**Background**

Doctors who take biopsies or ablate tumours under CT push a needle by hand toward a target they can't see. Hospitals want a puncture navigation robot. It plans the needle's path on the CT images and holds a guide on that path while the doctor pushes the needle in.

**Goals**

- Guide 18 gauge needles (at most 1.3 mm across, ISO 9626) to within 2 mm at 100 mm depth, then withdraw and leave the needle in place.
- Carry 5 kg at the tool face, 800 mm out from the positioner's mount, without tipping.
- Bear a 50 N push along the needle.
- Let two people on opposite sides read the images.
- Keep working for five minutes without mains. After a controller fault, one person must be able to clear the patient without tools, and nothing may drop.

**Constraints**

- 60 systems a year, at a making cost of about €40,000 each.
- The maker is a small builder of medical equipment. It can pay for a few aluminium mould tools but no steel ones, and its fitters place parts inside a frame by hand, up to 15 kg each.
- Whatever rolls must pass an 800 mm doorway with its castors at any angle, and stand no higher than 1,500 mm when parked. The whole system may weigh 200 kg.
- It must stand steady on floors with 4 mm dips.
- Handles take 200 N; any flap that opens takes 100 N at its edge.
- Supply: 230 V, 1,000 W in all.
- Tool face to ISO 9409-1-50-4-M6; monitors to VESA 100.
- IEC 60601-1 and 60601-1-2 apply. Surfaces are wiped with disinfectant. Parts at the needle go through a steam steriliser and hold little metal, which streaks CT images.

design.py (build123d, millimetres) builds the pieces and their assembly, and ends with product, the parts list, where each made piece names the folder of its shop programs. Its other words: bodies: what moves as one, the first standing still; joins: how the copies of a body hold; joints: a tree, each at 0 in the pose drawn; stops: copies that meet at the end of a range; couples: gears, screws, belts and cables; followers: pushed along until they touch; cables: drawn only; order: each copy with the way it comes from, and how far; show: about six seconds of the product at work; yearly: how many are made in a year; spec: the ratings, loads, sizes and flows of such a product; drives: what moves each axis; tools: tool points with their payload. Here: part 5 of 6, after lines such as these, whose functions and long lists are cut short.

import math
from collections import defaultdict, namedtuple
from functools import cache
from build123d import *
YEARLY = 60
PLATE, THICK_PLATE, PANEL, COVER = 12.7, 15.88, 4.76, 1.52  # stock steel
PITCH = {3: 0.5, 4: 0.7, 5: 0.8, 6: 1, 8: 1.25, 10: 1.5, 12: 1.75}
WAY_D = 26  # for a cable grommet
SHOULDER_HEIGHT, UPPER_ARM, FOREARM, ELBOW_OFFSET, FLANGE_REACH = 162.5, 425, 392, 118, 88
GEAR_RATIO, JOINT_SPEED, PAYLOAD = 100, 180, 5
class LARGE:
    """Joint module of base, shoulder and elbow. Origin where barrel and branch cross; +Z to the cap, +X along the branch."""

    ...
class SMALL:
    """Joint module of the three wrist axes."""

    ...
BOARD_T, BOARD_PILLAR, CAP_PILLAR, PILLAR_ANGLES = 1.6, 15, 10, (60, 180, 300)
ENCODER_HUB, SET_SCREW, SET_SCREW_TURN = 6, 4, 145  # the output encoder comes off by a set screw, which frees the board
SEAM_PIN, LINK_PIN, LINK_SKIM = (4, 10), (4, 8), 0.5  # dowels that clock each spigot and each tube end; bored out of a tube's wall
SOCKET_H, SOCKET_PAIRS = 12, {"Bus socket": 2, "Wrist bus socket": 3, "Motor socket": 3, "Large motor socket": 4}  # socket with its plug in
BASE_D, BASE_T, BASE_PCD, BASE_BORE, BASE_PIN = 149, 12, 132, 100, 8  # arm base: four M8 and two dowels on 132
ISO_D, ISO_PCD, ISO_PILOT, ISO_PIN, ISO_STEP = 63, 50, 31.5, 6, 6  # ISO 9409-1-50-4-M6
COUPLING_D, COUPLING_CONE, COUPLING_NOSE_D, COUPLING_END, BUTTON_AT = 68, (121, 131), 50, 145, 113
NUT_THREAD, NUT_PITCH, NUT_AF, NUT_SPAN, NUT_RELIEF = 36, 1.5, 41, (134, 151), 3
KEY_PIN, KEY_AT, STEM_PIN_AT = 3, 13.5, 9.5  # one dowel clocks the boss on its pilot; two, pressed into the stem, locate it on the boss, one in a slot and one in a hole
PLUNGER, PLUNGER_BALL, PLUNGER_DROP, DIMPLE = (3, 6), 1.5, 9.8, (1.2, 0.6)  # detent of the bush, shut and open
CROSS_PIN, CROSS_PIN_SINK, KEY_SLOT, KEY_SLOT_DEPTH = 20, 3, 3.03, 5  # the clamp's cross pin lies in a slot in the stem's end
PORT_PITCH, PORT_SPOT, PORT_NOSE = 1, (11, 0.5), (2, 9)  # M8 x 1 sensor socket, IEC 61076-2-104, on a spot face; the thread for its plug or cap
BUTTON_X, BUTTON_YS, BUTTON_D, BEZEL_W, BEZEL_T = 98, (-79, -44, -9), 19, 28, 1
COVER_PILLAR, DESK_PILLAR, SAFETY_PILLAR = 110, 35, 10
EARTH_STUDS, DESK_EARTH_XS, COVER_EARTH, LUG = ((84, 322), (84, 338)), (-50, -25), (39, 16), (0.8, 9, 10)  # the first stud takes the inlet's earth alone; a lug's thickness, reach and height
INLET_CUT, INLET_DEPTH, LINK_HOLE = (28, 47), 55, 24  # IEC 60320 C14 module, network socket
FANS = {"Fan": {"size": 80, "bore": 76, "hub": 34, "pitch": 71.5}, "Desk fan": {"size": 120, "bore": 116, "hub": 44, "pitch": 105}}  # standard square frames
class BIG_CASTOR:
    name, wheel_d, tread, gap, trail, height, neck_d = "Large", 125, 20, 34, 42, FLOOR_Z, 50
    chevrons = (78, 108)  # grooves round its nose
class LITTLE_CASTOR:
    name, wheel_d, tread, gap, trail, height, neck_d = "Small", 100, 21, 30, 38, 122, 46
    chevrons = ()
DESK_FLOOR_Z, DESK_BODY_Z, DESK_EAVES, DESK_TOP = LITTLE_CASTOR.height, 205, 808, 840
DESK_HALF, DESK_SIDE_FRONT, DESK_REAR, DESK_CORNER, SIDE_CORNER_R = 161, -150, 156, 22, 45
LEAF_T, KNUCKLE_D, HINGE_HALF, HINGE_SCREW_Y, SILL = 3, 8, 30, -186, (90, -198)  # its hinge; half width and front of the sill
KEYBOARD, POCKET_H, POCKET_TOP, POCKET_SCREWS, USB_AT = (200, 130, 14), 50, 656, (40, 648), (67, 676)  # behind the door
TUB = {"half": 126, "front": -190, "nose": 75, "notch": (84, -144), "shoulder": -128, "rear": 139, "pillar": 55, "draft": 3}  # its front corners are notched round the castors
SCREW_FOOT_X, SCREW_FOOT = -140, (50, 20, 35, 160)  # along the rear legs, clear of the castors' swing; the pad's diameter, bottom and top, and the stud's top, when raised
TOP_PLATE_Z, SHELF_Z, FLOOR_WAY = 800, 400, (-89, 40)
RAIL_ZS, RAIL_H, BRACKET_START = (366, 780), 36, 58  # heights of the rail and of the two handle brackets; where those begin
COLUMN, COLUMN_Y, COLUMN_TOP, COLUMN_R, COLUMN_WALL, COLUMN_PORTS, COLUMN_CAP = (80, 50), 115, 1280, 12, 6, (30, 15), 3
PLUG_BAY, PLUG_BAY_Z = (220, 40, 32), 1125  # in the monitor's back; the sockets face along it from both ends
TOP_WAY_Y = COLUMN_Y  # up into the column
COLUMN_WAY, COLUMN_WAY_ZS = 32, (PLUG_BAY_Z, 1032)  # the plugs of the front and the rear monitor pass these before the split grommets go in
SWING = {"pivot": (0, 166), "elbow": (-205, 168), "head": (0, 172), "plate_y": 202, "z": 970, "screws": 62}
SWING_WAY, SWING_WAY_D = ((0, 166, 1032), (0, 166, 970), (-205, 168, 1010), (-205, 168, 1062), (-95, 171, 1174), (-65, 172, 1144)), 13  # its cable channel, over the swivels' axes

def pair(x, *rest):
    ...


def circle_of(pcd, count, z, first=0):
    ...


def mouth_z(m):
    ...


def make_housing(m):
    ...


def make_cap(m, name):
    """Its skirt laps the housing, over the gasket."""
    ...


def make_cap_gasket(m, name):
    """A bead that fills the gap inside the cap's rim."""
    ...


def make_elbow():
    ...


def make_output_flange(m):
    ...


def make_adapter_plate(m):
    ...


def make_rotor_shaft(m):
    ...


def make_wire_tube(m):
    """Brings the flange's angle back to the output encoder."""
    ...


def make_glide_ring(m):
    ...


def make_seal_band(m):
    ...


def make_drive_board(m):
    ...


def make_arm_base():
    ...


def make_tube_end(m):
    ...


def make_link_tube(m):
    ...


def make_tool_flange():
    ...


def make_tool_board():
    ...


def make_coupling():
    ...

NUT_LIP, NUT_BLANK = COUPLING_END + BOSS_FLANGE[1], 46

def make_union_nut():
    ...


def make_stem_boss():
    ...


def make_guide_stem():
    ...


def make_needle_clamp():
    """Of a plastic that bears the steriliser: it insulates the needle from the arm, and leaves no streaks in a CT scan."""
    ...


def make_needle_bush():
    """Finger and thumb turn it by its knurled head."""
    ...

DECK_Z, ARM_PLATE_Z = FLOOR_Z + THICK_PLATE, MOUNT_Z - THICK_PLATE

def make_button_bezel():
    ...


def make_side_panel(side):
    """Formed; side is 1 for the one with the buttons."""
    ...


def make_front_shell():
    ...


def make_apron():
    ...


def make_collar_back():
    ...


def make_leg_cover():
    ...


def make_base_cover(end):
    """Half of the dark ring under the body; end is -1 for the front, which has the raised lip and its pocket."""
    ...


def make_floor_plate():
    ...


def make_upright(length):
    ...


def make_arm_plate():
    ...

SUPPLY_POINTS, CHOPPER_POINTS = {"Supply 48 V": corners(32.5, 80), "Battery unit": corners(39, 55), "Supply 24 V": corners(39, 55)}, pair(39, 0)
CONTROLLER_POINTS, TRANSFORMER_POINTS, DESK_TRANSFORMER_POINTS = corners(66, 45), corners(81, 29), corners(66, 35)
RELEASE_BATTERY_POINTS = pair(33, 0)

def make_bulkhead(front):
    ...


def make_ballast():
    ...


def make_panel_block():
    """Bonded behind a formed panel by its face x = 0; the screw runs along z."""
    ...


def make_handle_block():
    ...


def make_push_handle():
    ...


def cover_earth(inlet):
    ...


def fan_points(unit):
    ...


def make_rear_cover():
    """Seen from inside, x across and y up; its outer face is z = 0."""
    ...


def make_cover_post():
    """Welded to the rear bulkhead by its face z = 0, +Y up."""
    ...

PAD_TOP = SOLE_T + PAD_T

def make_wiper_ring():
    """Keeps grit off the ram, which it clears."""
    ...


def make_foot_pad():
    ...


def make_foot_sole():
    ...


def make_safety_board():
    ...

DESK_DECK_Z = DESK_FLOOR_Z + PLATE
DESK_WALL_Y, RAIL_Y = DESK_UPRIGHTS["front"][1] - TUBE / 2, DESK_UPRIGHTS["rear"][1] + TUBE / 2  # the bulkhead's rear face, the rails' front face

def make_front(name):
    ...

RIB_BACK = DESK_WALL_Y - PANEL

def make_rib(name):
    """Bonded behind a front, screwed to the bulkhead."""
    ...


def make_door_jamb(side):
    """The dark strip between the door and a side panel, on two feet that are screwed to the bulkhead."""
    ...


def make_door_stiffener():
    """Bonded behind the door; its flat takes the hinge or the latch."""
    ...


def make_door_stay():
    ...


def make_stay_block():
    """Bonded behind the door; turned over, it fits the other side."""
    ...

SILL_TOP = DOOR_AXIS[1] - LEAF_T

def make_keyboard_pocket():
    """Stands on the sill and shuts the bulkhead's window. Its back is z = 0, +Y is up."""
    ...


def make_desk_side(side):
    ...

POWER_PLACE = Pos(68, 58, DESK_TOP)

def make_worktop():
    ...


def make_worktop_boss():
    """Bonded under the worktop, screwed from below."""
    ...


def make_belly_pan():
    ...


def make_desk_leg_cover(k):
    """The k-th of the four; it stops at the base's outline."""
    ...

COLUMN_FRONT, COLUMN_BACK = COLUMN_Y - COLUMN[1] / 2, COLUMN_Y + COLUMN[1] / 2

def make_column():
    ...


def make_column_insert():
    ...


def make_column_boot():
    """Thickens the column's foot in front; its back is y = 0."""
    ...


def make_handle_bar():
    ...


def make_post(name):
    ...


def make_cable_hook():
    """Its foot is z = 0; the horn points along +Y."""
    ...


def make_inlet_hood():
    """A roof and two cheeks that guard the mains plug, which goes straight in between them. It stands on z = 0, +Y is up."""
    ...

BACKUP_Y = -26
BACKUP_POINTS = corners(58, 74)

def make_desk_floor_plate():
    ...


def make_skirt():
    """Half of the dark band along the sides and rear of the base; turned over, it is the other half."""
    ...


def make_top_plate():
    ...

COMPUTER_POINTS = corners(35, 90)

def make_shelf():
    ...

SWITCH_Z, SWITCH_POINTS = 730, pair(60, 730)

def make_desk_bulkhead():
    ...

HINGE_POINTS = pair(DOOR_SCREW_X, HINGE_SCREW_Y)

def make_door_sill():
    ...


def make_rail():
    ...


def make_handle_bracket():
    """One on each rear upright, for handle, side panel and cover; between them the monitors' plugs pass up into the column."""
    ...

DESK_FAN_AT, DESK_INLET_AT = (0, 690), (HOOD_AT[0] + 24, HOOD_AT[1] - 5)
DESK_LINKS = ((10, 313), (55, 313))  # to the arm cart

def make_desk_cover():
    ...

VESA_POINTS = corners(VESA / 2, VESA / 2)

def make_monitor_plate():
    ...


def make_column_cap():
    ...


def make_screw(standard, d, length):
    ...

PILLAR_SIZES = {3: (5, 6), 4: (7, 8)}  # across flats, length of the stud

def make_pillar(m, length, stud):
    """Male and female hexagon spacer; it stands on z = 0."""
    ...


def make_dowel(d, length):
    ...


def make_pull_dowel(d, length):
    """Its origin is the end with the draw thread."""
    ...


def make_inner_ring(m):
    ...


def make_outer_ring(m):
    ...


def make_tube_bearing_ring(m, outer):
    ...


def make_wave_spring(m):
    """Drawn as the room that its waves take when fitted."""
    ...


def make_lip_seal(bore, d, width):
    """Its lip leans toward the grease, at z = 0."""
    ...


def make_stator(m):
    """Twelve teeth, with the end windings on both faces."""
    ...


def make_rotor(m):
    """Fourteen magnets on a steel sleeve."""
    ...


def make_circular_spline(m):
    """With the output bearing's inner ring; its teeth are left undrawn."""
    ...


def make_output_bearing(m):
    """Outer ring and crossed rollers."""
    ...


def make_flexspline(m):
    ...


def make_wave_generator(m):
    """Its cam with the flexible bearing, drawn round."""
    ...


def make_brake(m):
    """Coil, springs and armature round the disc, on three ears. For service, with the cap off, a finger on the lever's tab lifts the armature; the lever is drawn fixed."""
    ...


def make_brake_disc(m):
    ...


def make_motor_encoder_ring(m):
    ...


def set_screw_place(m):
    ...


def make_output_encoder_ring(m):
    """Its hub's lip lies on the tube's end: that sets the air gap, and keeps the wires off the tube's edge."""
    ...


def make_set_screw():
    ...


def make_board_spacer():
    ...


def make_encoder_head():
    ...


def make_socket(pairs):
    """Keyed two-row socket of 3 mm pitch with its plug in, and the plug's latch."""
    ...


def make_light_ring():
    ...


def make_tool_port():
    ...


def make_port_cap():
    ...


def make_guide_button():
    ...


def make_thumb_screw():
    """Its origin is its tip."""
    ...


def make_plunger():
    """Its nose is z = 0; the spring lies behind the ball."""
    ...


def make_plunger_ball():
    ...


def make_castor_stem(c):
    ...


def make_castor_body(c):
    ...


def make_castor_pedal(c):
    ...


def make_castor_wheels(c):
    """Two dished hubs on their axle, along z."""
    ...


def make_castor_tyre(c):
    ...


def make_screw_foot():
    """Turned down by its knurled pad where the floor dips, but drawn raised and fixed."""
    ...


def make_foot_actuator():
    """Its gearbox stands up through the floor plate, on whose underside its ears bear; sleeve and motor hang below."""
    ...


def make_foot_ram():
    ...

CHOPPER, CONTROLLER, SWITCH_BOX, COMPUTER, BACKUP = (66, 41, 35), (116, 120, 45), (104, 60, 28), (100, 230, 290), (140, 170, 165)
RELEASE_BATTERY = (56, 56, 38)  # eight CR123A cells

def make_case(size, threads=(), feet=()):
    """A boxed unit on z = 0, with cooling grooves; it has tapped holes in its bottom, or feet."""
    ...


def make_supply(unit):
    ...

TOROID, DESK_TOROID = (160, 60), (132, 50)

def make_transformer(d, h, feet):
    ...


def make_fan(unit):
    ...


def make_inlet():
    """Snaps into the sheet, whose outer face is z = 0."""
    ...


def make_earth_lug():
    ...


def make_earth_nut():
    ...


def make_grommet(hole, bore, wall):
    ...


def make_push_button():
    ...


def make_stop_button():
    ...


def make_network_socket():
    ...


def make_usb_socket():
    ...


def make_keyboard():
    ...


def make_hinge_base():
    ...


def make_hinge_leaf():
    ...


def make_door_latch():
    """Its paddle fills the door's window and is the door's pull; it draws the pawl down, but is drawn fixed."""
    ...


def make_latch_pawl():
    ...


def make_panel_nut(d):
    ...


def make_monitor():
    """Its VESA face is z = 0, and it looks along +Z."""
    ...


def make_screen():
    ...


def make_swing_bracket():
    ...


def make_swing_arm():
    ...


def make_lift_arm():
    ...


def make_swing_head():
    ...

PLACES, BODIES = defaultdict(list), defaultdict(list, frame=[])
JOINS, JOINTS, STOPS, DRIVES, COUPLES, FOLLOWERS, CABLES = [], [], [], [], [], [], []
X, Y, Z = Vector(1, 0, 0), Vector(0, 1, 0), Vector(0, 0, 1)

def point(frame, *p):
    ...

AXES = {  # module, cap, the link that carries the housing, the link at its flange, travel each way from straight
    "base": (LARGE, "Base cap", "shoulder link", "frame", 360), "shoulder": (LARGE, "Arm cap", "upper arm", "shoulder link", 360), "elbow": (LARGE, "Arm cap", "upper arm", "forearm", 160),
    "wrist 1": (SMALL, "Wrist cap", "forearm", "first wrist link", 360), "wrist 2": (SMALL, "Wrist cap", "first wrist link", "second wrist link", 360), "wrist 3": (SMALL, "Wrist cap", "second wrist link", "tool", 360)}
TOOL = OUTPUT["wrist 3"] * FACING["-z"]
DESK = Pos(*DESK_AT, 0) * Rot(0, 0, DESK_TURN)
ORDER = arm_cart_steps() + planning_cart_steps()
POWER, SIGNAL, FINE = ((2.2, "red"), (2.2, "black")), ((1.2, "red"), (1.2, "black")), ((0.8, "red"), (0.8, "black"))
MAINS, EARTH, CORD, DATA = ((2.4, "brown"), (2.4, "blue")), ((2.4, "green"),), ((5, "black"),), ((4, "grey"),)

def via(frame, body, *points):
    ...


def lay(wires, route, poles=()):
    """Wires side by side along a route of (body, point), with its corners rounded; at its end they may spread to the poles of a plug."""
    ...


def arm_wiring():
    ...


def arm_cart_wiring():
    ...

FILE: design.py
def planning_cart_wiring():
    def run(wires, *points, beyond=()):
        lay(wires, [*via(DESK, "frame", *points), *beyond])

    (wx, wy), inlet = FLOOR_WAY, Vector(DESK_INLET_AT[0], DESK_REAR - INLET_DEPTH, DESK_INLET_AT[1])
    backup_top, backup_x, under = DESK_DECK_Z + BACKUP[2], -BACKUP[0] / 2, DESK_FLOOR_Z - 28
    computer_x, computer_top, lane_y = COMPUTER[0] / 2, SHELF_Z + PANEL + COMPUTER[2], DESK_REAR - 20

    def toroid(dx, dy):
        return (wx + dx, wy + dy, under + dx), (-math.sqrt((DESK_TOROID[0] / 2) ** 2 - (dy + 20) ** 2), dy + 20, under + dx)

    def loop(start, y, x, floor):
        """From the inlet into a hanging loop, so that the cover can be set down 250 mm away."""
        return start, (start.X, y, start.Z), (start.X, y, floor), (x, y, floor)

    deck_loop, (first_lug, second_lug) = DESK_DECK_Z + 20, (Vector(x - LUG[1], RAIL_Y - LUG[2], RAIL_ZS[0]) for x in DESK_EARTH_XS)
    run(MAINS, *loop(inlet + Vector(-4, 0, -14), 72, wx - 10, deck_loop), (wx - 10, 72, inlet.Z), (wx, wy + 5, inlet.Z), *toroid(0, 5))
    run(MAINS, (backup_x, wy - 5, backup_top - 60), (wx, wy - 5, backup_top - 60), *toroid(0, -5))
    run(EARTH, *loop(inlet + 6 * X, 86, -36, deck_loop), (-36, 86, inlet.Z + 40), (first_lug.X, 86, first_lug.Z), first_lug)
    run(EARTH, second_lug, (second_lug.X, 76, second_lug.Z), *[(second_lug.X, y, backup_top - 20) for y in (76, BACKUP_Y + BACKUP[1] / 2)])
    run(EARTH, second_lug, (second_lug.X, 66, second_lug.Z), (wx - 6, wy, backup_top + 10), *toroid(-6, 0))
    x, z = cover_earth(DESK_INLET_AT)
    run(EARTH, (inlet.X, inlet.Y, z), (inlet.X, inlet.Y - 9, z), (x - LUG[1], inlet.Y - 9, z), (x - LUG[1], DESK_REAR - COVER - LUG[2], z))

    def outlet(x, y):
        """Up from the backup supply and past the shelf's side."""
        return (x / 2, y, backup_top), (x / 2, y, backup_top + 30), (x, y, SHELF_Z - 25)

    run(CORD, *outlet(-100, -20), (-100, -20, SHELF_Z + 70), (-computer_x, -20, SHELF_Z + 70))
    run(CORD, *outlet(-100, -60), (-100, -60, SWITCH_Z), (-30, -60, SWITCH_Z), (-30, DESK_WALL_Y + SWITCH_BOX[2], SWITCH_Z))
    run(DATA, (0, -60, computer_top), (0, -60, SWITCH_Z - 15), (0, DESK_WALL_Y + SWITCH_BOX[2], SWITCH_Z - 15))
    for k, (x, z) in enumerate(DESK_LINKS):
        port, level = 20 + 20 * k, SWITCH_Z + 10 - 20 * k
        run(DATA, (x, DESK_REAR - 26, z), (x, 108, z), (x, 108, deck_loop + 40), (x, 76, deck_loop + 40), (x, 76, z + 5), (96 + 8 * k, 20, SHELF_Z - 40), (96 + 8 * k, -60, level), (port, -60, level), (port, DESK_WALL_Y + SWITCH_BOX[2], level))
    x, z = USB_AT
    run(DATA, (x, RIB_BACK + 26, z), (x, RIB_BACK + 60, z), (computer_x, RIB_BACK + 60, z))
    x, y, _ = POWER_PLACE.position
    run(SIGNAL, (x, y, DESK_TOP - 24), (x, y, computer_top + 40), (computer_x - 6, y, computer_top + 20), (computer_x - 6, y, computer_top))
    x, z = DESK_FAN_AT[0] + 20, DESK_FAN_AT[1] - FANS["Desk fan"]["size"] / 2
    run(SIGNAL, (x, lane_y + 6, z), (x, lane_y + 6, z - 170), (x, lane_y - 8, z - 170), (x, lane_y - 8, z - 30), (x, COMPUTER[1] / 2, z - 30))
    for k, z in enumerate(COLUMN_WAY_ZS):
        for side, wires in ((-1, CORD), (1, DATA)):
            x, y = 3 * side, TOP_WAY_Y - 6 + 6 * k
            source = [*outlet(-100, 20 + 20 * k), (-100, 20 + 20 * k, computer_top + 20), (x, y - 30, computer_top + 35)] if side < 0 else [(30 - 20 * k, 40, computer_top), (30 - 20 * k, 40, computer_top + 30)]
            rise = (x, y, TOP_PLATE_Z - 45)
            if k == 0:
                bay = COLUMN_FRONT - PANEL - PLUG_BAY[2] / 2
                run(wires, *source, rise, (x, y, z - 75), (x, COLUMN_Y, z), (x, bay, z), (side * PLUG_BAY[0] / 2, bay, z))
                continue
            channel = [Vector(p) - 2.5 * side * Y for p in SWING_WAY]
            bay, level = SWING["plate_y"] + PLUG_BAY[2] / 2, PLUG_BAY_Z + x
            run(wires, *source, rise, (x, y, z), channel[0] + x * X, beyond=[*via(DESK, "swing arm", *channel[1:3]), *via(DESK, "lift arm", *channel[3:], (channel[-1].X + channel[-1].Z - level, channel[-1].Y, level)),
                                                                           *via(DESK, "rear monitor", (0, channel[-1].Y, level), (0, bay, level), (-side * PLUG_BAY[0] / 2, bay, level))])


arm_wiring()
arm_cart_wiring()
planning_cart_wiring()


def copies(piece, shape):
    return [place * shape for place in PLACES[piece]]


if __name__ == "__main__":
    assembly = Compound(children=[
        *copies("Large housing", make_housing(LARGE)),  # Large housing
        *copies("Large output flange", make_output_flange(LARGE)),  # Large output flange

        *copies("Large adapter plate", make_adapter_plate(LARGE)),  # Large adapter plate
        *copies("Large rotor shaft", make_rotor_shaft(LARGE)),  # Large rotor shaft
        *copies("Large wire tube", make_wire_tube(LARGE)),  # Large wire tube
        *copies("Large glide ring", make_glide_ring(LARGE)),  # Large glide ring
        *copies("Large seal band", make_seal_band(LARGE)),  # Large seal band
        *copies("Large drive board", make_drive_board(LARGE)),  # Large drive board
        *copies("Large tube end", make_tube_end(LARGE)),  # Large tube end
        *copies("Large stator", make_stator(LARGE)),  # Large stator
        *copies("Large rotor", make_rotor(LARGE)),  # Large rotor
        *copies("Large flexspline", make_flexspline(LARGE)),  # Large flexspline
        *copies("Large output bearing", make_output_bearing(LARGE)),  # Large output bearing
        *copies("Large circular spline", make_circular_spline(LARGE)),  # Large circular spline
        *copies("Large wave generator", make_wave_generator(LARGE)),  # Large wave generator
        *copies("Large brake", make_brake(LARGE)),  # Large brake
        *copies("Large brake disc", make_brake_disc(LARGE)),  # Large brake disc
        *copies("Base brake", make_brake(LARGE)),  # Base brake
        *copies("Base brake disc", make_brake_disc(LARGE)),  # Base brake disc
        *copies("Large bearing outer ring", make_outer_ring(LARGE)),  # Large bearing outer ring
        *copies("Large bearing inner ring", make_inner_ring(LARGE)),  # Large bearing inner ring
        *copies("Large tube bearing outer ring", make_tube_bearing_ring(LARGE, True)),  # Large tube bearing outer ring
        *copies("Large tube bearing inner ring", make_tube_bearing_ring(LARGE, False)),  # Large tube bearing inner ring
        *copies("Large wave spring", make_wave_spring(LARGE)),  # Large wave spring
        *copies("Large shaft seal", make_lip_seal(LARGE.journal_d, *LARGE.shaft_seal)),  # Large shaft seal
        *copies("Large tube seal", make_lip_seal(LARGE.tube_d, *LARGE.tube_seal)),  # Large tube seal
        *copies("Large motor encoder ring", make_motor_encoder_ring(LARGE)),  # Large motor encoder ring
        *copies("Large output encoder ring", make_output_encoder_ring(LARGE)),  # Large output encoder ring
        *copies("Small housing", make_housing(SMALL)),  # Small housing
        *copies("Small output flange", make_output_flange(SMALL)),  # Small output flange
        *copies("Small adapter plate", make_adapter_plate(SMALL)),  # Small adapter plate
        *copies("Small rotor shaft", make_rotor_shaft(SMALL)),  # Small rotor shaft
        *copies("Small wire tube", make_wire_tube(SMALL)),  # Small wire tube
        *copies("Small glide ring", make_glide_ring(SMALL)),  # Small glide ring
        *copies("Small seal band", make_seal_band(SMALL)),  # Small seal band
        *copies("Small drive board", make_drive_board(SMALL)),  # Small drive board
        *copies("Small tube end", make_tube_end(SMALL)),  # Small tube end
        *copies("Small stator", make_stator(SMALL)),  # Small stator
        *copies("Small rotor", make_rotor(SMALL)),  # Small rotor
        *copies("Small flexspline", make_flexspline(SMALL)),  # Small flexspline
        *copies("Small output bearing", make_output_bearing(SMALL)),  # Small output bearing
        *copies("Small circular spline", make_circular_spline(SMALL)),  # Small circular spline
        *copies("Small wave generator", make_wave_generator(SMALL)),  # Small wave generator
        *copies("Small brake", make_brake(SMALL)),  # Small brake
        *copies("Small brake disc", make_brake_disc(SMALL)),  # Small brake disc
        *copies("Small bearing outer ring", make_outer_ring(SMALL)),  # Small bearing outer ring
        *copies("Small bearing inner ring", make_inner_ring(SMALL)),  # Small bearing inner ring
        *copies("Small tube bearing outer ring", make_tube_bearing_ring(SMALL, True)),  # Small tube bearing outer ring
        *copies("Small tube bearing inner ring", make_tube_bearing_ring(SMALL, False)),  # Small tube bearing inner ring
        *copies("Small wave spring", make_wave_spring(SMALL)),  # Small wave spring
        *copies("Small shaft seal", make_lip_seal(SMALL.journal_d, *SMALL.shaft_seal)),  # Small shaft seal
        *copies("Small tube seal", make_lip_seal(SMALL.tube_d, *SMALL.tube_seal)),  # Small tube seal
        *copies("Small motor encoder ring", make_motor_encoder_ring(SMALL)),  # Small motor encoder ring
        *copies("Small output encoder ring", make_output_encoder_ring(SMALL)),  # Small output encoder ring
        *copies("Base cap", make_cap(LARGE, "Base cap")),  # Base cap
        *copies("Arm cap", make_cap(LARGE, "Arm cap")),  # Arm cap
        *copies("Wrist cap", make_cap(SMALL, "Wrist cap")),  # Wrist cap
        *copies("Base cap gasket", make_cap_gasket(LARGE, "Base cap")),  # Base cap gasket
        *copies("Arm cap gasket", make_cap_gasket(LARGE, "Arm cap")),  # Arm cap gasket
        *copies("Wrist cap gasket", make_cap_gasket(SMALL, "Wrist cap")),  # Wrist cap gasket
        *copies("Elbow housing", make_elbow()),  # Elbow housing
        *copies("Arm base", make_arm_base()),  # Arm base
        *copies("Upper arm tube", make_link_tube(LARGE)),  # Upper arm tube
        *copies("Forearm tube", make_link_tube(SMALL)),  # Forearm tube
        *copies("Tool flange", make_tool_flange()),  # Tool flange
        *copies("Coupling", make_coupling()),  # Coupling
        *copies("Union nut", make_union_nut()),  # Union nut
        *copies("Stem boss", make_stem_boss()),  # Stem boss
        *copies("Guide stem", make_guide_stem()),  # Guide stem
        *copies("Needle clamp", make_needle_clamp()),  # Needle clamp
        *copies("Needle bush", make_needle_bush()),  # Needle bush
        *copies("Encoder head", make_encoder_head()),  # Encoder head
        *copies("Bus socket", make_socket(SOCKET_PAIRS["Bus socket"])),  # Bus socket
        *copies("Wrist bus socket", make_socket(SOCKET_PAIRS["Wrist bus socket"])),  # Wrist bus socket
        *copies("Motor socket", make_socket(SOCKET_PAIRS["Motor socket"])),  # Motor socket
        *copies("Large motor socket", make_socket(SOCKET_PAIRS["Large motor socket"])),  # Large motor socket
        *copies("Board pillar", make_pillar(3, BOARD_PILLAR, 8)),  # Board pillar
        *copies("Cap pillar", make_pillar(3, CAP_PILLAR, 6)),  # Cap pillar
        *copies("Long pillar", make_pillar(4, COVER_PILLAR, 6)),  # Long pillar
        *copies("Short pillar", make_pillar(4, DESK_PILLAR, 6)),  # Short pillar
        *copies("Pan pillar", make_pillar(4, TUB["pillar"], 8)),  # Pan pillar
        *copies("Light ring", make_light_ring()),  # Light ring
        *copies("Tool port", make_tool_port()),  # Tool port
        *copies("Port cap", make_port_cap()),  # Port cap
        *copies("Guide button", make_guide_button()),  # Guide button
        *copies("Thumb screw", make_thumb_screw()),  # Thumb screw
        *copies("Plunger", make_plunger()),  # Plunger
        *copies("Plunger ball", make_plunger_ball()),  # Plunger ball
        *copies("Earth nut", make_earth_nut()),  # Earth nut
        *copies("Key pin", make_dowel(KEY_PIN, 8)),  # Key pin
        *copies("Cross pin", make_dowel(KEY_PIN, CROSS_PIN)),  # Cross pin
        *copies("Seam pin", make_pull_dowel(*SEAM_PIN)),  # Seam pin
        *copies("Link pin", make_dowel(*LINK_PIN)),  # Link pin
        *copies("Flange pin", make_dowel(ISO_PIN, 12)),  # Flange pin
        *copies("Floor plate", make_floor_plate()),  # Floor plate
        *copies("Upright", make_upright(ARM_PLATE_Z - DECK_Z)),  # Upright
        *copies("Arm plate", make_arm_plate()),  # Arm plate
        *copies("Front bulkhead", make_bulkhead(True)),  # Front bulkhead
        *copies("Rear bulkhead", make_bulkhead(False)),  # Rear bulkhead
        *copies("Cover post", make_cover_post()),  # Cover post
        *copies("Ballast", make_ballast()),  # Ballast
        *copies("Handle block", make_handle_block()),  # Handle block
        *copies("Desk floor plate", make_desk_floor_plate()),  # Desk floor plate
        *copies("Desk upright", make_upright(TOP_PLATE_Z - DESK_DECK_Z)),  # Desk upright
        *copies("Shelf", make_shelf()),  # Shelf
        *copies("Top plate", make_top_plate()),  # Top plate
        *copies("Desk bulkhead", make_desk_bulkhead()),  # Desk bulkhead
        *copies("Door sill", make_door_sill()),  # Door sill
        *copies("Rail", make_rail()),  # Rail
        *copies("Skirt", make_skirt()),  # Skirt
        *copies("Monitor plate", make_monitor_plate()),  # Monitor plate
        *copies("Foot pad", make_foot_pad()),  # Foot pad
        *copies("Rear cover", make_rear_cover()),  # Rear cover
        *copies("Desk rear cover", make_desk_cover()),  # Desk rear cover
        *copies("Leg cover", make_leg_cover()),  # Leg cover
        *copies("Front base cover", make_base_cover(-1)),  # Front base cover
        *copies("Rear base cover", make_base_cover(1)),  # Rear base cover
        *copies("Apron", make_apron()),  # Apron
        *copies("Collar back", make_collar_back()),  # Collar back
        *copies("Belly pan", make_belly_pan()),  # Belly pan
        *copies("Worktop", make_worktop()),  # Worktop
        *copies("Column insert", make_column_insert()),  # Column insert
        *copies("Base front", make_front("Base front")),  # Base front
        *copies("Chin", make_front("Chin")),  # Chin
        *copies("Front cover", make_front("Front cover")),  # Front cover
        *copies("Right door jamb", make_door_jamb(1)),  # Right door jamb
        *copies("Left door jamb", make_door_jamb(-1)),  # Left door jamb
        *copies("Brow", make_front("Brow")),  # Brow
        *copies("Desk leg cover A", make_desk_leg_cover(0)),  # Desk leg cover A
        *copies("Desk leg cover B", make_desk_leg_cover(1)),  # Desk leg cover B
        *copies("Desk leg cover C", make_desk_leg_cover(2)),  # Desk leg cover C
        *copies("Desk leg cover D", make_desk_leg_cover(3)),  # Desk leg cover D
        *copies("Front shell", make_front_shell()),  # Front shell
        *copies("Button side panel", make_side_panel(1)),  # Button side panel
        *copies("Button bezel", make_button_bezel()),  # Button bezel
        *copies("Plain side panel", make_side_panel(-1)),  # Plain side panel
        *copies("Lower front", make_front("Lower front")),  # Lower front
        *copies("Right desk panel", make_desk_side(1)),  # Right desk panel
        *copies("Left desk panel", make_desk_side(-1)),  # Left desk panel
        *copies("Column boot", make_column_boot()),  # Column boot
        *copies("Column cap", make_column_cap()),  # Column cap
        *copies("Cable hook", make_cable_hook()),  # Cable hook
        *copies("Inlet hood", make_inlet_hood()),  # Inlet hood
        *copies("Panel block", make_panel_block()),  # Panel block
        *copies("Worktop boss", make_worktop_boss()),  # Worktop boss
        *copies("Low rib", make_rib("Low rib")),  # Low rib
        *copies("Door rib", make_rib("Door rib")),  # Door rib
        *copies("Brow rib", make_rib("Brow rib")),  # Brow rib
        *copies("Door stiffener", make_door_stiffener()),  # Door stiffener
        *copies("Keyboard pocket", make_keyboard_pocket()),  # Keyboard pocket
        *copies("Push handle", make_push_handle()),  # Push handle
        *copies("Handle bar", make_handle_bar()),  # Handle bar
        *copies("Front post", make_post("Front post")),  # Front post
        *copies("Rear post", make_post("Rear post")),  # Rear post
        *copies("Column", make_column()),  # Column
        *copies("Wiper ring", make_wiper_ring()),  # Wiper ring
        *copies("Foot sole", make_foot_sole()),  # Foot sole
        *copies("Safety board", make_safety_board()),  # Safety board
        *copies("Large castor stem", make_castor_stem(BIG_CASTOR)),  # Large castor stem
        *copies("Large castor body", make_castor_body(BIG_CASTOR)),  # Large castor body
        *copies("Large castor pedal", make_castor_pedal(BIG_CASTOR)),  # Large castor pedal
        *copies("Large castor wheels", make_castor_wheels(BIG_CASTOR)),  # Large castor wheels
        *copies("Large castor tyre", make_castor_tyre(BIG_CASTOR)),  # Large castor tyre
        *copies("Small castor stem", make_castor_stem(LITTLE_CASTOR)),  # Small castor stem
        *copies("Small castor body", make_castor_body(LITTLE_CASTOR)),  # Small castor body
        *copies("Small castor pedal", make_castor_pedal(LITTLE_CASTOR)),  # Small castor pedal
        *copies("Small castor wheels", make_castor_wheels(LITTLE_CASTOR)),  # Small castor wheels
        *copies("Small castor tyre", make_castor_tyre(LITTLE_CASTOR)),  # Small castor tyre
        *copies("Foot actuator", make_foot_actuator()),  # Foot actuator
        *copies("Foot ram", make_foot_ram()),  # Foot ram
        *copies("Screw foot", make_screw_foot()),  # Screw foot
        *copies("Supply 48 V", make_supply("Supply 48 V")),  # Supply 48 V
        *copies("Supply 24 V", make_supply("Supply 24 V")),  # Supply 24 V
        *copies("Battery unit", make_supply("Battery unit")),  # Battery unit
        *copies("Desk transformer", make_transformer(*DESK_TOROID, DESK_TRANSFORMER_POINTS)),  # Desk transformer
        *copies("Brake chopper", make_case(CHOPPER, feet=CHOPPER_POINTS)),  # Brake chopper
        *copies("Board spacer", make_board_spacer()),  # Board spacer
        *copies("Arm plate grommet", make_grommet(WAY_D, WAY_D - 5, THICK_PLATE)),  # Arm plate grommet
        *copies("Floor grommet", make_grommet(WAY_D, WAY_D - 5, PLATE)),  # Floor grommet
        *copies("Tool board", make_tool_board()),  # Tool board
        *copies("Handle bracket", make_handle_bracket()),  # Handle bracket
        *copies("Door stay", make_door_stay()),  # Door stay
        *copies("Stay block", make_stay_block()),  # Stay block
        *copies("Set screw", make_set_screw()),  # Set screw
        *copies("Base pin", make_dowel(BASE_PIN, 20)),  # Base pin
        *copies("Panel pin", make_dowel(4, 12)),  # Panel pin
        *copies("Transformer", make_transformer(*TOROID, TRANSFORMER_POINTS)),  # Transformer
        *copies("Controller", make_case(CONTROLLER, feet=CONTROLLER_POINTS)),  # Controller
        *copies("Network switch", make_case(SWITCH_BOX, feet=pair(SWITCH_POINTS[1][0], 0))),  # Network switch
        *copies("Workstation", make_case(COMPUTER, COMPUTER_POINTS)),  # Workstation
        *copies("Backup supply", make_case(BACKUP, BACKUP_POINTS)),  # Backup supply
        *copies("Earth lug", make_earth_lug()),  # Earth lug
        *copies("Column grommet", make_grommet(COLUMN_WAY, COLUMN_WAY - 5, COLUMN_WALL)),  # Column grommet
        *copies("Top plate grommet", make_grommet(COLUMN_WAY, COLUMN_WAY - 5, PANEL)),  # Top plate grommet
        *copies("Grommet", make_grommet(WAY_D, WAY_D - 5, PANEL)),  # Grommet
        *copies("Fan", make_fan("Fan")),  # Fan
        *copies("Desk fan", make_fan("Desk fan")),  # Desk fan
        *copies("Mains inlet", make_inlet()),  # Mains inlet
        *copies("Push button", make_push_button()),  # Push button
        *copies("Button nut", make_panel_nut(BUTTON_D)),  # Button nut
        *copies("Stop button", make_stop_button()),  # Stop button
        *copies("Stop nut", make_panel_nut(22)),  # Stop nut
        *copies("Release button", make_push_button()),  # Release button
        *copies("Release battery", make_case(RELEASE_BATTERY, feet=RELEASE_BATTERY_POINTS)),  # Release battery
        *copies("Network socket", make_network_socket()),  # Network socket
        *copies("USB socket", make_usb_socket()),  # USB socket
        *copies("Keyboard", make_keyboard()),  # Keyboard
        *copies("Hinge base", make_hinge_base()),  # Hinge base
        *copies("Hinge leaf", make_hinge_leaf()),  # Hinge leaf
        *copies("Door latch", make_door_latch()),  # Door latch
        *copies("Latch pawl", make_latch_pawl()),  # Latch pawl
        *copies("Socket nut", make_panel_nut(LINK_HOLE - 0.2)),  # Socket nut
        *copies("Monitor", make_monitor()),  # Monitor
        *copies("Screen", make_screen()),  # Screen
        *copies("Swing bracket", make_swing_bracket()),  # Swing bracket
        *copies("Swing arm", make_swing_arm()),  # Swing arm
        *copies("Lift arm", make_lift_arm()),  # Lift arm
        *copies("Swing head", make_swing_head()),  # Swing head
        *copies("Button screw M3x8", make_screw("ISO7380", 3, 8)),  # Button screw M3x8
        *copies("Button screw M4x8", make_screw("ISO7380", 4, 8)),  # Button screw M4x8
        *copies("Button screw M4x10", make_screw("ISO7380", 4, 10)),  # Button screw M4x10
        *copies("Cap screw M3x12", make_screw("ISO4762", 3, 12)),  # Cap screw M3x12
        *copies("Cap screw M3x25", make_screw("ISO4762", 3, 25)),  # Cap screw M3x25
        *copies("Cap screw M4x6", make_screw("ISO4762", 4, 6)),  # Cap screw M4x6
        *copies("Cap screw M4x10", make_screw("ISO4762", 4, 10)),  # Cap screw M4x10
        *copies("Cap screw M4x12", make_screw("ISO4762", 4, 12)),  # Cap screw M4x12
        *copies("Cap screw M4x16", make_screw("ISO4762", 4, 16)),  # Cap screw M4x16
        *copies("Cap screw M4x20", make_screw("ISO4762", 4, 20)),  # Cap screw M4x20
        *copies("Cap screw M4x35", make_screw("ISO4762", 4, 35)),  # Cap screw M4x35
        *copies("Cap screw M5x10", make_screw("ISO4762", 5, 10)),  # Cap screw M5x10
        *copies("Cap screw M6x16", make_screw("ISO4762", 6, 16)),  # Cap screw M6x16
        *copies("Cap screw M6x20", make_screw("ISO4762", 6, 20)),  # Cap screw M6x20
        *copies("Cap screw M6x120", make_screw("ISO4762", 6, 120)),  # Cap screw M6x120
        *copies("Cap screw M6x140", make_screw("ISO4762", 6, 140)),  # Cap screw M6x140
        *copies("Cap screw M8x25", make_screw("ISO4762", 8, 25)),  # Cap screw M8x25
        *copies("Cap screw M8x55", make_screw("ISO4762", 8, 55)),  # Cap screw M8x55
        *copies("Cap screw M10x240", make_screw("ISO4762", 10, 240)),  # Cap screw M10x240
        *copies("Countersunk screw M3x10", make_screw("ISO10642", 3, 10)),  # Countersunk screw M3x10
        *copies("Countersunk screw M4x12", make_screw("ISO10642", 4, 12)),  # Countersunk screw M4x12
        *copies("Countersunk screw M5x10", make_screw("ISO10642", 5, 10)),  # Countersunk screw M5x10
        *copies("Countersunk screw M6x16", make_screw("ISO10642", 6, 16)),  # Countersunk screw M6x16
        *copies("Tapping screw 4.2x13", make_screw("TAPPING", 4.2, 13)),  # Tapping screw 4.2x13
        *copies("Tapping screw 4.2x16", make_screw("TAPPING", 4.2, 16)),  # Tapping screw 4.2x16
        *copies("Tapping screw 4.2x19", make_screw("TAPPING", 4.2, 19)),  # Tapping screw 4.2x19
        *copies("Tapping screw 4.2x25", make_screw("TAPPING", 4.2, 25)),  # Tapping screw 4.2x25
        *copies("Tapping screw 4.2x32", make_screw("TAPPING", 4.2, 32)),  # Tapping screw 4.2x32
    ])

ALU, CAST_ALU, STEEL, STAINLESS = "aluminium 6061-T6", "aluminium A356", "mild steel S235", "stainless steel 303"
LIGHT, DARK, ARM_GREY, CAP_GREY, PALE, POLISHED = "#d6d6d4 paint", "#3b353c paint", "#9b9a9d paint", "#55555b paint", "#dededd anodised aluminium", "polished aluminium"
CASTOR_WHITE, TYRE, OFF_WHITE = "#dcdcda plastic", "#353037 plastic", "#dededd plastic"
LARGE_MOTOR = "frameless brushless motor 85 mm, 48 V, 400 W, 0.135 Nm/A, 1.8 Nm continuous, 5 Nm peak"
SMALL_MOTOR = "frameless brushless motor 50 mm, 48 V, 95 W, 0.135 Nm/A, 0.3 Nm continuous, 0.9 Nm peak"
LARGE_GEAR, SMALL_GEAR = (f"strain wave reducer, high-torque hollow hat type, size {m.size}, {GEAR_RATIO}:1, {mean} Nm mean and {peak} Nm repeated peak, with sealed crossed roller bearing"
                          for m, mean, peak in ((LARGE, 140, 204), (SMALL, 14, 36)))
LARGE_TUBE_BEARING, SMALL_TUBE_BEARING = "ball bearing 6702 ZZ, 15 x 21 x 4", "ball bearing MR128 ZZ, 8 x 12 x 3.5"
GASKET_BEAD = "form-in-place gasket bead, closed-cell polyurethane foam"
PLUNGER_UNIT = "spring plunger M3 x 6, plastic body with thread lock, ceramic ball, 4 N"
LARGE_BRAKE, SMALL_BRAKE = "spring-applied holding brake 48 V 7 W, 2 Nm, with hand release", "spring-applied holding brake 48 V 4 W, 0.4 Nm, with hand release"
BASE_BRAKE = "spring-applied holding brake 48 V 7 W, 2 Nm, dual-coil type whose second coil releases it at 24 V, with hand release"
BIG_CASTOR_UNIT, LITTLE_CASTOR_UNIT = "twin-wheel swivel castor 125 mm with brake, M12 stem, 110 kg", "twin-wheel swivel castor 100 mm with brake, M12 stem, 80 kg"
FOOT_DRIVE = "linear actuator 24 V 2 A (0.2 A idle), 1000 N (1500 N at stall), 40 mm stroke, self-locking lead screw, with limit switches and a hexagon socket for winding by hand"
BATTERY_UNIT = "DC backup unit 48 V 15 A with LiFePO4 battery 53 Wh, charger with an inhibit input, protection circuit, thermistor and fuse; its output has a switch with push-button and shutdown inputs, 0.05 mA when off"
MONITOR_UNIT, SWING_UNIT = "22 inch touch monitor 230 V 25 W, picture and touch by one USB-C lead, VESA 100", "monitor arm with friction swivels (torque hinges) and cable channel, 9 kg, VESA 100"
DOOR_HINGE, DOOR_LATCH = "concealed torque hinge, 1.5 Nm friction", "flush paddle slam latch with a spring-loaded pawl"


def made(name, material, finish, **more):
    return {"folder": name.lower().replace(" ", "_"), "material": material, "finish": finish, **more}


def bought(what, finish, grams, **more):
    return {"bought": what, "finish": finish, "grams": grams, **more}


def thread(male, d, start, end, pitch=None):
    return {"male": male, "d": d, "pitch": pitch or PITCH[d], "from": list(start), "to": list(end)}


def sockets(points, depth=8):
    return [thread(False, 4, (*p, 0), (*p, depth)) for p in points]


def spline_threads(m):
    return [thread(False, m.m, (x, y, z), (x, y, z + 2.5 * m.m)) for x, y, z in circle_of(m.out_pcd, m.out_screws, mouth_z(m))]


def hub_thread(m):
    return [thread(False, 3, point(set_screw_place(m), 0, 0, 0), point(set_screw_place(m), 0, 0, -SET_SCREW))]


def lip_seal(bore, d, width, grams):
    return bought(f"shaft lip seal {bore} x {d} x {width}, NBR", "black rubber", grams, material="rubber NBR")


def pillar(m, length, stud):
    threads = [thread(True, m, (0, 0, 0), (0, 0, -stud)), thread(False, m, (0, 0, length), (0, 0, length - PILLAR_SIZES[m][1] - 1))]
    return bought(f"hexagon spacer M{m} x {length}, male and female", "brass", round(0.0062 * PILLAR_SIZES[m][0] ** 2 * length, 1), threads=threads)


FEET = [f"foot {k}" for k in range(1, 5)]
# The guide goes out over the table, comes down to the skin, pivots about the entry point onto the planned path, and waits for the needle.
# Then the gate is opened, and the guide backs off the needle by its slot and withdraws
AIMING = (((51, -78, 19, -79, 18, 0), 1.6), ((51, -90, 15, -95, 18, 0), 0.6), ((52, -82, 25, -58, 18, 8), 0.6), ((43, -95, 13, -106, 10, -23), 0.8), ((43, -95, 13, -106, 10, -23), 0.3))
LEAVING = (((46.9, -90.8, 1.6, -113.3, 13.9, -22.7), 0.5), ((40, -80, 8, -95, 8, -24), 0.4), ((0, 0, 0, 0, 0, 0), 1.4))


def arm_moves(poses):
    return [{"move": dict(zip(AXES, angles)), "seconds": seconds} for angles, seconds in poses]


product = {
    "name": "Percutaneous puncture navigation robot",
    "yearly": YEARLY,
    "pieces": {
        "Large housing": made("Large housing", CAST_ALU, ARM_GREY),
        "Large output flange": made("Large output flange", ALU, "aluminium"),
        "Large adapter plate": made("Large adapter plate", ALU, "aluminium"),
        "Large rotor shaft": made("Large rotor shaft", "alloy steel 42CrMo4", "steel"),
        "Large wire tube": made("Large wire tube", "stainless steel 304", "stainless steel"),
        "Large glide ring": made("Large glide ring", "PTFE", "#a9a8ab plastic"),
        "Large seal band": made("Large seal band", "silicone", "#9b9a9d plastic"),
        "Large drive board": made("Large drive board", "FR4", "green"),
        "Large tube end": made("Large tube end", ALU, POLISHED),
        "Large stator": bought(LARGE_MOTOR, "copper", 450),
        "Large rotor": bought(LARGE_MOTOR, "blackened steel", 170),
        "Large flexspline": bought(LARGE_GEAR, "steel", 115),
        "Large output bearing": bought(LARGE_GEAR, "blackened steel", 560),
        "Large circular spline": bought(LARGE_GEAR, "steel", 480, threads=spline_threads(LARGE)),
        "Large wave generator": bought(LARGE_GEAR, "brass", 150),
        "Large brake": bought(LARGE_BRAKE, "zinc steel", 190),
        "Large brake disc": bought(LARGE_BRAKE, "blackened steel", 35),
        "Base brake": bought(BASE_BRAKE, "zinc steel", 190),
        "Base brake disc": bought(BASE_BRAKE, "blackened steel", 35),
        "Large bearing outer ring": {"bought": "BEARING 6805"},
        "Large bearing inner ring": {"bought": "BEARING 6805"},
        "Large tube bearing outer ring": bought(LARGE_TUBE_BEARING, "steel", 2),
        "Large tube bearing inner ring": bought(LARGE_TUBE_BEARING, "steel", 1.5),
        "Large wave spring": bought("wave spring washer for a 37 mm bearing bore, 3 high when free, 40 N at 1.5", "blackened steel", 1),
        "Large shaft seal": lip_seal(LARGE.journal_d, *LARGE.shaft_seal, 2.3),
        "Large tube seal": lip_seal(LARGE.tube_d, *LARGE.tube_seal, 1.3),
        "Large motor encoder ring": bought("magnetic encoder ring 40 x 24, incremental", "blackened steel", 12),
        "Large output encoder ring": bought("magnetic encoder ring 40 x 15 on a hub, absolute, two tracks", "blackened steel", 19, threads=hub_thread(LARGE)),
        "Small housing": made("Small housing", CAST_ALU, ARM_GREY),
        "Small output flange": made("Small output flange", ALU, "aluminium"),
        "Small adapter plate": made("Small adapter plate", ALU, "aluminium"),
        "Small rotor shaft": made("Small rotor shaft", "alloy steel 42CrMo4", "steel"),
        "Small wire tube": made("Small wire tube", "stainless steel 304", "stainless steel"),
        "Small glide ring": made("Small glide ring", "PTFE", "#a9a8ab plastic"),
        "Small seal band": made("Small seal band", "silicone", "#9b9a9d plastic"),
        "Small drive board": made("Small drive board", "FR4", "green"),
        "Small tube end": made("Small tube end", ALU, POLISHED),
        "Small stator": bought(SMALL_MOTOR, "copper", 130),
        "Small rotor": bought(SMALL_MOTOR, "blackened steel", 48),
        "Small flexspline": bought(SMALL_GEAR, "steel", 35),
        "Small output bearing": bought(SMALL_GEAR, "blackened steel", 175),
        "Small circular spline": bought(SMALL_GEAR, "steel", 105, threads=spline_threads(SMALL)),
        "Small wave generator": bought(SMALL_GEAR, "brass", 35),
        "Small brake": bought(SMALL_BRAKE, "zinc steel", 60),
        "Small brake disc": bought(SMALL_BRAKE, "blackened steel", 12),
        "Small bearing outer ring": {"bought": "BEARING 6802"},
        "Small bearing inner ring": {"bought": "BEARING 6802"},
        "Small tube bearing outer ring": bought(SMALL_TUBE_BEARING, "steel", 0.6),
        "Small tube bearing inner ring": bought(SMALL_TUBE_BEARING, "steel", 0.4),
        "Small wave spring": bought("wave spring washer for a 24 mm bearing bore, 3 high when free, 20 N at 1.5", "blackened steel", 0.4),
        "Small shaft seal": lip_seal(SMALL.journal_d, *SMALL.shaft_seal, 1.3),
        "Small tube seal": lip_seal(SMALL.tube_d, *SMALL.tube_seal, 0.5),
        "Small motor encoder ring": bought("magnetic encoder ring 25 x 14, incremental", "blackened steel", 5),
        "Small output encoder ring": bought("magnetic encoder ring 25 x 8 on a hub, absolute, two tracks", "blackened steel", 8, threads=hub_thread(SMALL)),
        "Base cap": made("Base cap", "ABS", CAP_GREY),
        "Arm cap": made("Arm cap", "ABS", CAP_GREY),
        "Wrist cap": made("Wrist cap", "ABS", CAP_GREY),
        "Base cap gasket": bought(GASKET_BEAD, "#55555b plastic", 0.3, material="foam"),
        "Arm cap gasket": bought(GASKET_BEAD, "#55555b plastic", 0.3, material="foam"),
        "Wrist cap gasket": bought(GASKET_BEAD, "#55555b plastic", 0.2, material="foam"),
        "Elbow housing": made("Elbow housing", CAST_ALU, ARM_GREY),
        "Arm base": made("Arm base", ALU, ARM_GREY),
        "Upper arm tube": made("Upper arm tube", ALU, POLISHED),
        "Forearm tube": made("Forearm tube", ALU, POLISHED),
        "Tool flange": made("Tool flange", ALU, POLISHED),
        "Coupling": made("Coupling", ALU, POLISHED, threads=[thread(True, NUT_THREAD, (0, 0, COUPLING_END), (0, 0, COUPLING_CONE[1] + NUT_RELIEF), NUT_PITCH)]),
        "Union nut": made("Union nut", STAINLESS, "stainless steel", threads=[thread(False, NUT_THREAD, (0, 0, NUT_SPAN[0]), (0, 0, NUT_LIP - NUT_RELIEF), NUT_PITCH)]),
        "Stem boss": made("Stem boss", STAINLESS, "stainless steel"),
        "Guide stem": made("Guide stem", ALU, PALE),
        "Needle clamp": made("Needle clamp", "PPSU", OFF_WHITE),
        "Needle bush": made("Needle bush", "acetal (POM)", "white plastic"),
        "Encoder head": bought("magnetic encoder read head 3.3 V, SPI", "black plastic", 0.5),
        "Bus socket": bought("keyed socket and plug, 2 x 2 poles, 3 mm pitch, 12 A", "white plastic", 2),
        "Wrist bus socket": bought("keyed socket and plug, 2 x 3 poles, 3 mm pitch, 12 A, second coding", "black plastic", 3),
        "Motor socket": bought("keyed socket and plug, 2 x 3 poles, 3 mm pitch, 12 A", "white plastic", 3),
        "Large motor socket": bought("keyed socket and plug, 2 x 4 poles, 3 mm pitch, 12 A a pole, two poles a phase", "white plastic", 4),
        "Board pillar": pillar(3, BOARD_PILLAR, 8),
        "Cap pillar": pillar(3, CAP_PILLAR, 6),
        "Long pillar": pillar(4, COVER_PILLAR, 6),
        "Short pillar": pillar(4, DESK_PILLAR, 6),
        "Pan pillar": pillar(4, TUB["pillar"], 8),
        "Light ring": bought("LED status light ring 12 V 1 W", "#8fd4a8 plastic", 12),
        "Tool port": bought("M8 x 1 sensor socket, 4 poles, 60 V, screw-in", "steel", 6, threads=[thread(True, 8, (0, 0, 0), (0, 0, -12), PORT_PITCH), thread(True, 8, (0, 0, PORT_NOSE[1]), (0, 0, PORT_NOSE[0]), PORT_PITCH)]),
        "Port cap": bought("screw cap M8 x 1, IP67, polyamide", "#9b9a9d plastic", 0.5, threads=[thread(False, 8, (0, 0, PORT_NOSE[0] + 1), (0, 0, PORT_NOSE[1]), PORT_PITCH)]),
        "Guide button": bought("sealed push button 12 mm, 24 V, with a keyed two-pole plug at its back", "stainless steel", 10),
        "Thumb screw": bought("knurled thumb screw M4 x 13, PVDF", OFF_WHITE, 2, threads=[thread(True, 4, (0, 0, 13), (0, 0, 0))]),
        "Plunger": bought(PLUNGER_UNIT, "stainless steel", 0.2, threads=[thread(True, PLUNGER[0], (0, 0, PLUNGER[1]), (0, 0, 0))]),
        "Plunger ball": bought(PLUNGER_UNIT, "stainless steel", 0.02),
        "Earth nut": {"bought": "ISO4032 M4"},
        "Key pin": {"bought": "ISO2338 3x8", "finish": "stainless steel"},
        "Cross pin": {"bought": "ISO2338 3x20", "finish": "stainless steel"},
        "Seam pin": bought("pull dowel 4 m6 x 10 with a draw thread, DIN 7979", "steel", 0.8),
        "Link pin": {"bought": "ISO2338 4x8"},
        "Flange pin": {"bought": "ISO2338 6x12"},
        "Floor plate": made("Floor plate", STEEL, DARK),
        "Upright": made("Upright", STEEL, DARK),
        "Arm plate": made("Arm plate", STEEL, DARK),
        "Front bulkhead": made("Front bulkhead", STEEL, DARK),
        "Rear bulkhead": made("Rear bulkhead", STEEL, DARK),
        "Cover post": made("Cover post", STEEL, DARK),
        "Ballast": made("Ballast", STEEL, DARK),
        "Handle block": made("Handle block", STEEL, DARK),
        "Desk floor plate": made("Desk floor plate", STEEL, DARK),
        "Desk upright": made("Desk upright", STEEL, DARK),
        "Shelf": made("Shelf", STEEL, DARK),
        "Top plate": made("Top plate", STEEL, DARK),
        "Desk bulkhead": made("Desk bulkhead", STEEL, DARK),
        "Door sill": made("Door sill", STEEL, DARK),
        "Rail": made("Rail", STEEL, DARK),
        "Skirt": made("Skirt", STEEL, DARK),
        "Monitor plate": made("Monitor plate", STEEL, DARK),
        "Foot pad": made("Foot pad", STEEL, DARK),
        "Rear cover": made("Rear cover", "steel DC01", LIGHT),
        "Desk rear cover": made("Desk rear cover", "steel DC01", LIGHT),
        "Leg cover": made("Leg cover", "ABS", DARK),
        "Front base cover": made("Front base cover", "ABS", DARK),
        "Rear base cover": made("Rear base cover", "ABS", DARK),
        "Apron": made("Apron", "ABS", DARK),
        "Collar back": made("Collar back", "ABS", DARK),
        "Belly pan": made("Belly pan", "ABS", DARK),
        "Worktop": made("Worktop", "ABS", DARK),
        "Column insert": made("Column insert", "ABS", DARK),
        "Base front": made("Base front", "ABS", DARK),
        "Chin": made("Chin", "ABS", DARK),
        "Front cover": made("Front cover", "ABS", DARK),
        "Right door jamb": made("Right door jamb", "ABS", DARK),
        "Left door jamb": made("Left door jamb", "ABS", DARK),
        "Brow": made("Brow", "ABS", DARK),
        "Desk leg cover A": made("Desk leg cover A", "ABS", DARK),

        "Desk leg cover B": made("Desk leg cover B", "ABS", DARK),
        "Desk leg cover C": made("Desk leg cover C", "ABS", DARK),
        "Desk leg cover D": made("Desk leg cover D", "ABS", DARK),
        "Front shell": made("Front shell", "ABS", LIGHT),
        "Button side panel": made("Button side panel", "ABS", LIGHT),
        "Button bezel": made("Button bezel", "ABS", LIGHT),
        "Plain side panel": made("Plain side panel", "ABS", LIGHT),
        "Lower front": made("Lower front", "ABS", LIGHT),
        "Right desk panel": made("Right desk panel", "ABS", LIGHT),
        "Left desk panel": made("Left desk panel", "ABS", LIGHT),
        "Column boot": made("Column boot", "ABS", LIGHT),
        "Column cap": made("Column cap", "ABS", LIGHT),
        "Cable hook": made("Cable hook", "ABS", LIGHT),
        "Inlet hood": made("Inlet hood", "ABS", LIGHT),
        "Panel block": made("Panel block", "ABS", "black plastic"),
        "Worktop boss": made("Worktop boss", "ABS", "black plastic"),
        "Low rib": made("Low rib", "ABS", "black plastic"),
        "Door rib": made("Door rib", "ABS", "black plastic"),
        "Brow rib": made("Brow rib", "ABS", "black plastic"),
        "Door stiffener": made("Door stiffener", "ABS", "black plastic"),
        "Keyboard pocket": made("Keyboard pocket", "ABS", "black plastic"),
        "Push handle": made("Push handle", CAST_ALU, ARM_GREY),
        "Handle bar": made("Handle bar", ALU, ARM_GREY),
        "Front post": made("Front post", ALU, ARM_GREY),
        "Rear post": made("Rear post", ALU, ARM_GREY),
        "Column": made("Column", "aluminium 6063-T6", LIGHT),
        "Wiper ring": made("Wiper ring", "ABS", "#353037 plastic"),
        "Foot sole": made("Foot sole", "rubber NBR", "black rubber"),
        "Safety board": made("Safety board", "FR4", "green"),
        "Large castor stem": bought(BIG_CASTOR_UNIT, "zinc steel", 90, threads=[thread(True, 12, (0, 0, BIG_CASTOR.height), (0, 0, BIG_CASTOR.height + 12))]),
        "Large castor body": bought(BIG_CASTOR_UNIT, CASTOR_WHITE, 380),
        "Large castor pedal": bought(BIG_CASTOR_UNIT, TYRE, 30),
        "Large castor wheels": bought(BIG_CASTOR_UNIT, CASTOR_WHITE, 330),
        "Large castor tyre": bought(BIG_CASTOR_UNIT, TYRE, 85),
        "Small castor stem": bought(LITTLE_CASTOR_UNIT, "zinc steel", 90, threads=[thread(True, 12, (0, 0, LITTLE_CASTOR.height), (0, 0, LITTLE_CASTOR.height + 12))]),
        "Small castor body": bought(LITTLE_CASTOR_UNIT, CASTOR_WHITE, 270),
        "Small castor pedal": bought(LITTLE_CASTOR_UNIT, CASTOR_WHITE, 30),
        "Small castor wheels": bought(LITTLE_CASTOR_UNIT, CASTOR_WHITE, 230),
        "Small castor tyre": bought(LITTLE_CASTOR_UNIT, TYRE, 70),
        "Foot actuator": bought(FOOT_DRIVE, DARK, 850),
        "Screw foot": bought("levelling foot M12 x 125 with a knurled pad 50 mm and a rubber sole", "black plastic", 160, threads=[thread(True, 12, (0, 0, SCREW_FOOT[2]), (0, 0, SCREW_FOOT[3]))]),
        "Foot ram": bought(FOOT_DRIVE, DARK, 250, threads=[thread(False, 6, (0, 0, PAD_TOP), (0, 0, PAD_TOP + 14))]),
        "Supply 48 V": bought("medical power supply 230 V to 48 V 13 A 600 W", "aluminium", 1550, threads=sockets(SUPPLY_POINTS["Supply 48 V"])),
        "Supply 24 V": bought("DC converter 48 V to 24 V 10 A 240 W, with input fuse", "aluminium", 450, threads=sockets(SUPPLY_POINTS["Supply 24 V"])),
        "Battery unit": bought(BATTERY_UNIT, "black paint", 1100, threads=sockets(SUPPLY_POINTS["Battery unit"])),
        "Desk transformer": bought("medical isolating transformer, toroidal, 230 V 400 VA, with thermal fuse", "black plastic", 3400),
        "Brake chopper": bought("shunt regulator for 48 V servo drives, clamps at 54 V, 300 W peak", "aluminium", 150),
        "Board spacer": bought("nylon spacer 6 x 3.2 x 2", "white plastic", 0.1),
        "Arm plate grommet": bought("rubber cable bush for a 26 mm hole, 16 long", "black rubber", 4, material="rubber"),
        "Floor grommet": bought("rubber cable bush for a 26 mm hole, 13 long", "black rubber", 4, material="rubber"),
        "Tool board": made("Tool board", "FR4", "green"),
        "Handle bracket": made("Handle bracket", STEEL, DARK),
        "Door stay": made("Door stay", STEEL, DARK),
        "Stay block": made("Stay block", "ABS", "black plastic"),
        "Set screw": {"bought": "ISO4026 M3x4"},
        "Base pin": {"bought": "ISO2338 8x20"},
        "Panel pin": {"bought": "ISO2338 4x12"},
        "Transformer": bought("medical isolating transformer, toroidal, 230 V 800 VA, with inrush limiter and self-resetting thermal cut-out", "black plastic", 5400),
        "Controller": bought("fanless motion controller 24 V 25 W, with isolated RS-485, Ethernet, and 16 digital inputs and 16 outputs for 24 V", "black paint", 900),
        "Network switch": bought("network switch, 5 ports, 230 V 4 W", "black paint", 250),
        "Workstation": bought("workstation computer 230 V 250 W", "black paint", 5500, threads=sockets(COMPUTER_POINTS)),
        "Backup supply": bought("uninterruptible power supply 230 V 500 VA", "black paint", 6000, threads=sockets(BACKUP_POINTS)),
        "Earth lug": bought("flag ring terminal M4, tinned, with toothed face", "brass", 1.5),
        "Column grommet": bought("split rubber grommet for a 32 mm hole in a 6 mm wall", "black rubber", 3, material="rubber"),
        "Top plate grommet": bought("split rubber grommet for a 32 mm hole in 5 mm plate", "black rubber", 3, material="rubber"),
        "Grommet": bought("rubber grommet for a 26 mm hole", "black rubber", 2, material="rubber"),
        "Fan": bought("fan 80 x 25, 12 to 24 V, 2 W", "black plastic", 85, threads=sockets(fan_points("Fan"), 10)),
        "Desk fan": bought("fan 120 x 25, 12 V, 5 W, 180 m3/h free, 70 Pa shut", "black plastic", 160, threads=sockets(fan_points("Desk fan"), 10)),
        "Mains inlet": bought("mains inlet IEC C14 with two T4A fuses, filter and switch, 230 V 6 A, snap-in", "black plastic", 70),
        "Push button": bought("push button 19 mm, 24 V, two closing contacts", "white plastic", 18, threads=[thread(True, BUTTON_D, (0, 0, 0), (0, 0, -12), 1)]),
        "Button nut": bought("panel nut of the push button", "zinc steel", 3, threads=[thread(False, BUTTON_D, (0, 0, 0), (0, 0, -3), 1)]),
        "Stop button": bought("emergency stop mushroom button 22 mm, two opening contacts, 24 V", "#e2574c plastic", 45, threads=[thread(True, 22, (0, 0, 0), (0, 0, -12), 1)]),
        "Stop nut": bought("panel nut of the stop button", "zinc steel", 3, threads=[thread(False, 22, (0, 0, 0), (0, 0, -3), 1)]),
        "Release button": bought("push button 19 mm, 24 V 10 A, one closing contact", "#e8c21a plastic", 18, threads=[thread(True, BUTTON_D, (0, 0, 0), (0, 0, -12), 1)]),
        "Release battery": bought("primary lithium battery pack 24 V 1.5 Ah, 3.5 A pulse, ten years' shelf life, in a case with feet, with protection circuit, thermistor and fuse", "black plastic", 180),
        "Network socket": bought("RJ45 panel socket, 24 mm", "black plastic", 20, threads=[thread(True, LINK_HOLE - 0.2, (0, 0, 0), (0, 0, -12), 1)]),
        "USB socket": bought("twin USB A panel socket, 24 mm", "black plastic", 20, threads=[thread(True, LINK_HOLE - 0.2, (0, 0, 0), (0, 0, -12), 1)]),
        "Keyboard": bought("cordless washable keyboard with touchpad", "white plastic", 300),
        "Hinge base": bought(DOOR_HINGE, "stainless steel", 85, threads=[thread(False, 4, (*p, SILL_TOP), (*p, SILL_TOP + 2 * LEAF_T)) for p in HINGE_POINTS]),
        "Hinge leaf": bought(DOOR_HINGE, "stainless steel", 40),
        "Door latch": bought(DOOR_LATCH, "#3b353c plastic", 35),
        "Latch pawl": bought(DOOR_LATCH, "black plastic", 3),
        "Socket nut": bought("panel nut of the network socket", "zinc steel", 3, threads=[thread(False, LINK_HOLE - 0.2, (0, 0, 0), (0, 0, -3), 1)]),
        "Monitor": bought(MONITOR_UNIT, "#37313a plastic", 2700, threads=sockets(VESA_POINTS, 10)),
        "Screen": bought(MONITOR_UNIT, "#131316 plastic", 500),
        "Swing bracket": bought(SWING_UNIT, LIGHT, 250),
        "Swing arm": bought(SWING_UNIT, LIGHT, 650),
        "Lift arm": bought(SWING_UNIT, LIGHT, 1200),
        "Swing head": bought(SWING_UNIT, LIGHT, 400),
        "Button screw M3x8": {"bought": "ISO7380 M3x8"},
        "Button screw M4x8": {"bought": "ISO7380 M4x8"},
        "Button screw M4x10": {"bought": "ISO7380 M4x10"},
        "Cap screw M3x12": {"bought": "ISO4762 M3x12"},
        "Cap screw M3x25": {"bought": "ISO4762 M3x25"},
        "Cap screw M4x6": {"bought": "ISO4762 M4x6"},
        "Cap screw M4x10": {"bought": "ISO4762 M4x10"},
        "Cap screw M4x12": {"bought": "ISO4762 M4x12"},
        "Cap screw M4x16": {"bought": "ISO4762 M4x16"},
        "Cap screw M4x20": {"bought": "ISO4762 M4x20"},
        "Cap screw M4x35": {"bought": "ISO4762 M4x35"},
        "Cap screw M5x10": {"bought": "ISO4762 M5x10"},
        "Cap screw M6x16": {"bought": "ISO4762 M6x16"},
        "Cap screw M6x20": {"bought": "ISO4762 M6x20"},
        "Cap screw M6x120": {"bought": "ISO4762 M6x120"},
        "Cap screw M6x140": {"bought": "ISO4762 M6x140"},
        "Cap screw M8x25": {"bought": "ISO4762 M8x25"},
        "Cap screw M8x55": {"bought": "ISO4762 M8x55"},
        "Cap screw M10x240": {"bought": "ISO4762 M10x240"},
        "Countersunk screw M3x10": {"bought": "ISO10642 M3x10"},
        "Countersunk screw M4x12": {"bought": "ISO10642 M4x12"},
        "Countersunk screw M5x10": {"bought": "ISO10642 M5x10"},
        "Countersunk screw M6x16": {"bought": "ISO10642 M6x16"},
        "Tapping screw 4.2x13": {"bought": "TAPPING 4.2x13"},
        "Tapping screw 4.2x16": {"bought": "TAPPING 4.2x16"},
        "Tapping screw 4.2x19": {"bought": "TAPPING 4.2x19"},
        "Tapping screw 4.2x25": {"bought": "TAPPING 4.2x25"},
        "Tapping screw 4.2x32": {"bought": "TAPPING 4.2x32"},
    },
    "bodies": dict(BODIES),
    "joins": JOINS,
    "joints": JOINTS,
    "stops": STOPS,
    "couples": COUPLES,
    "followers": FOLLOWERS,
    "drives": DRIVES,
    "tools": [{"on": "Tool flange-1", "at": point(TOOL, 0, 0, FLANGE_REACH), "payload_kg": PAYLOAD}],
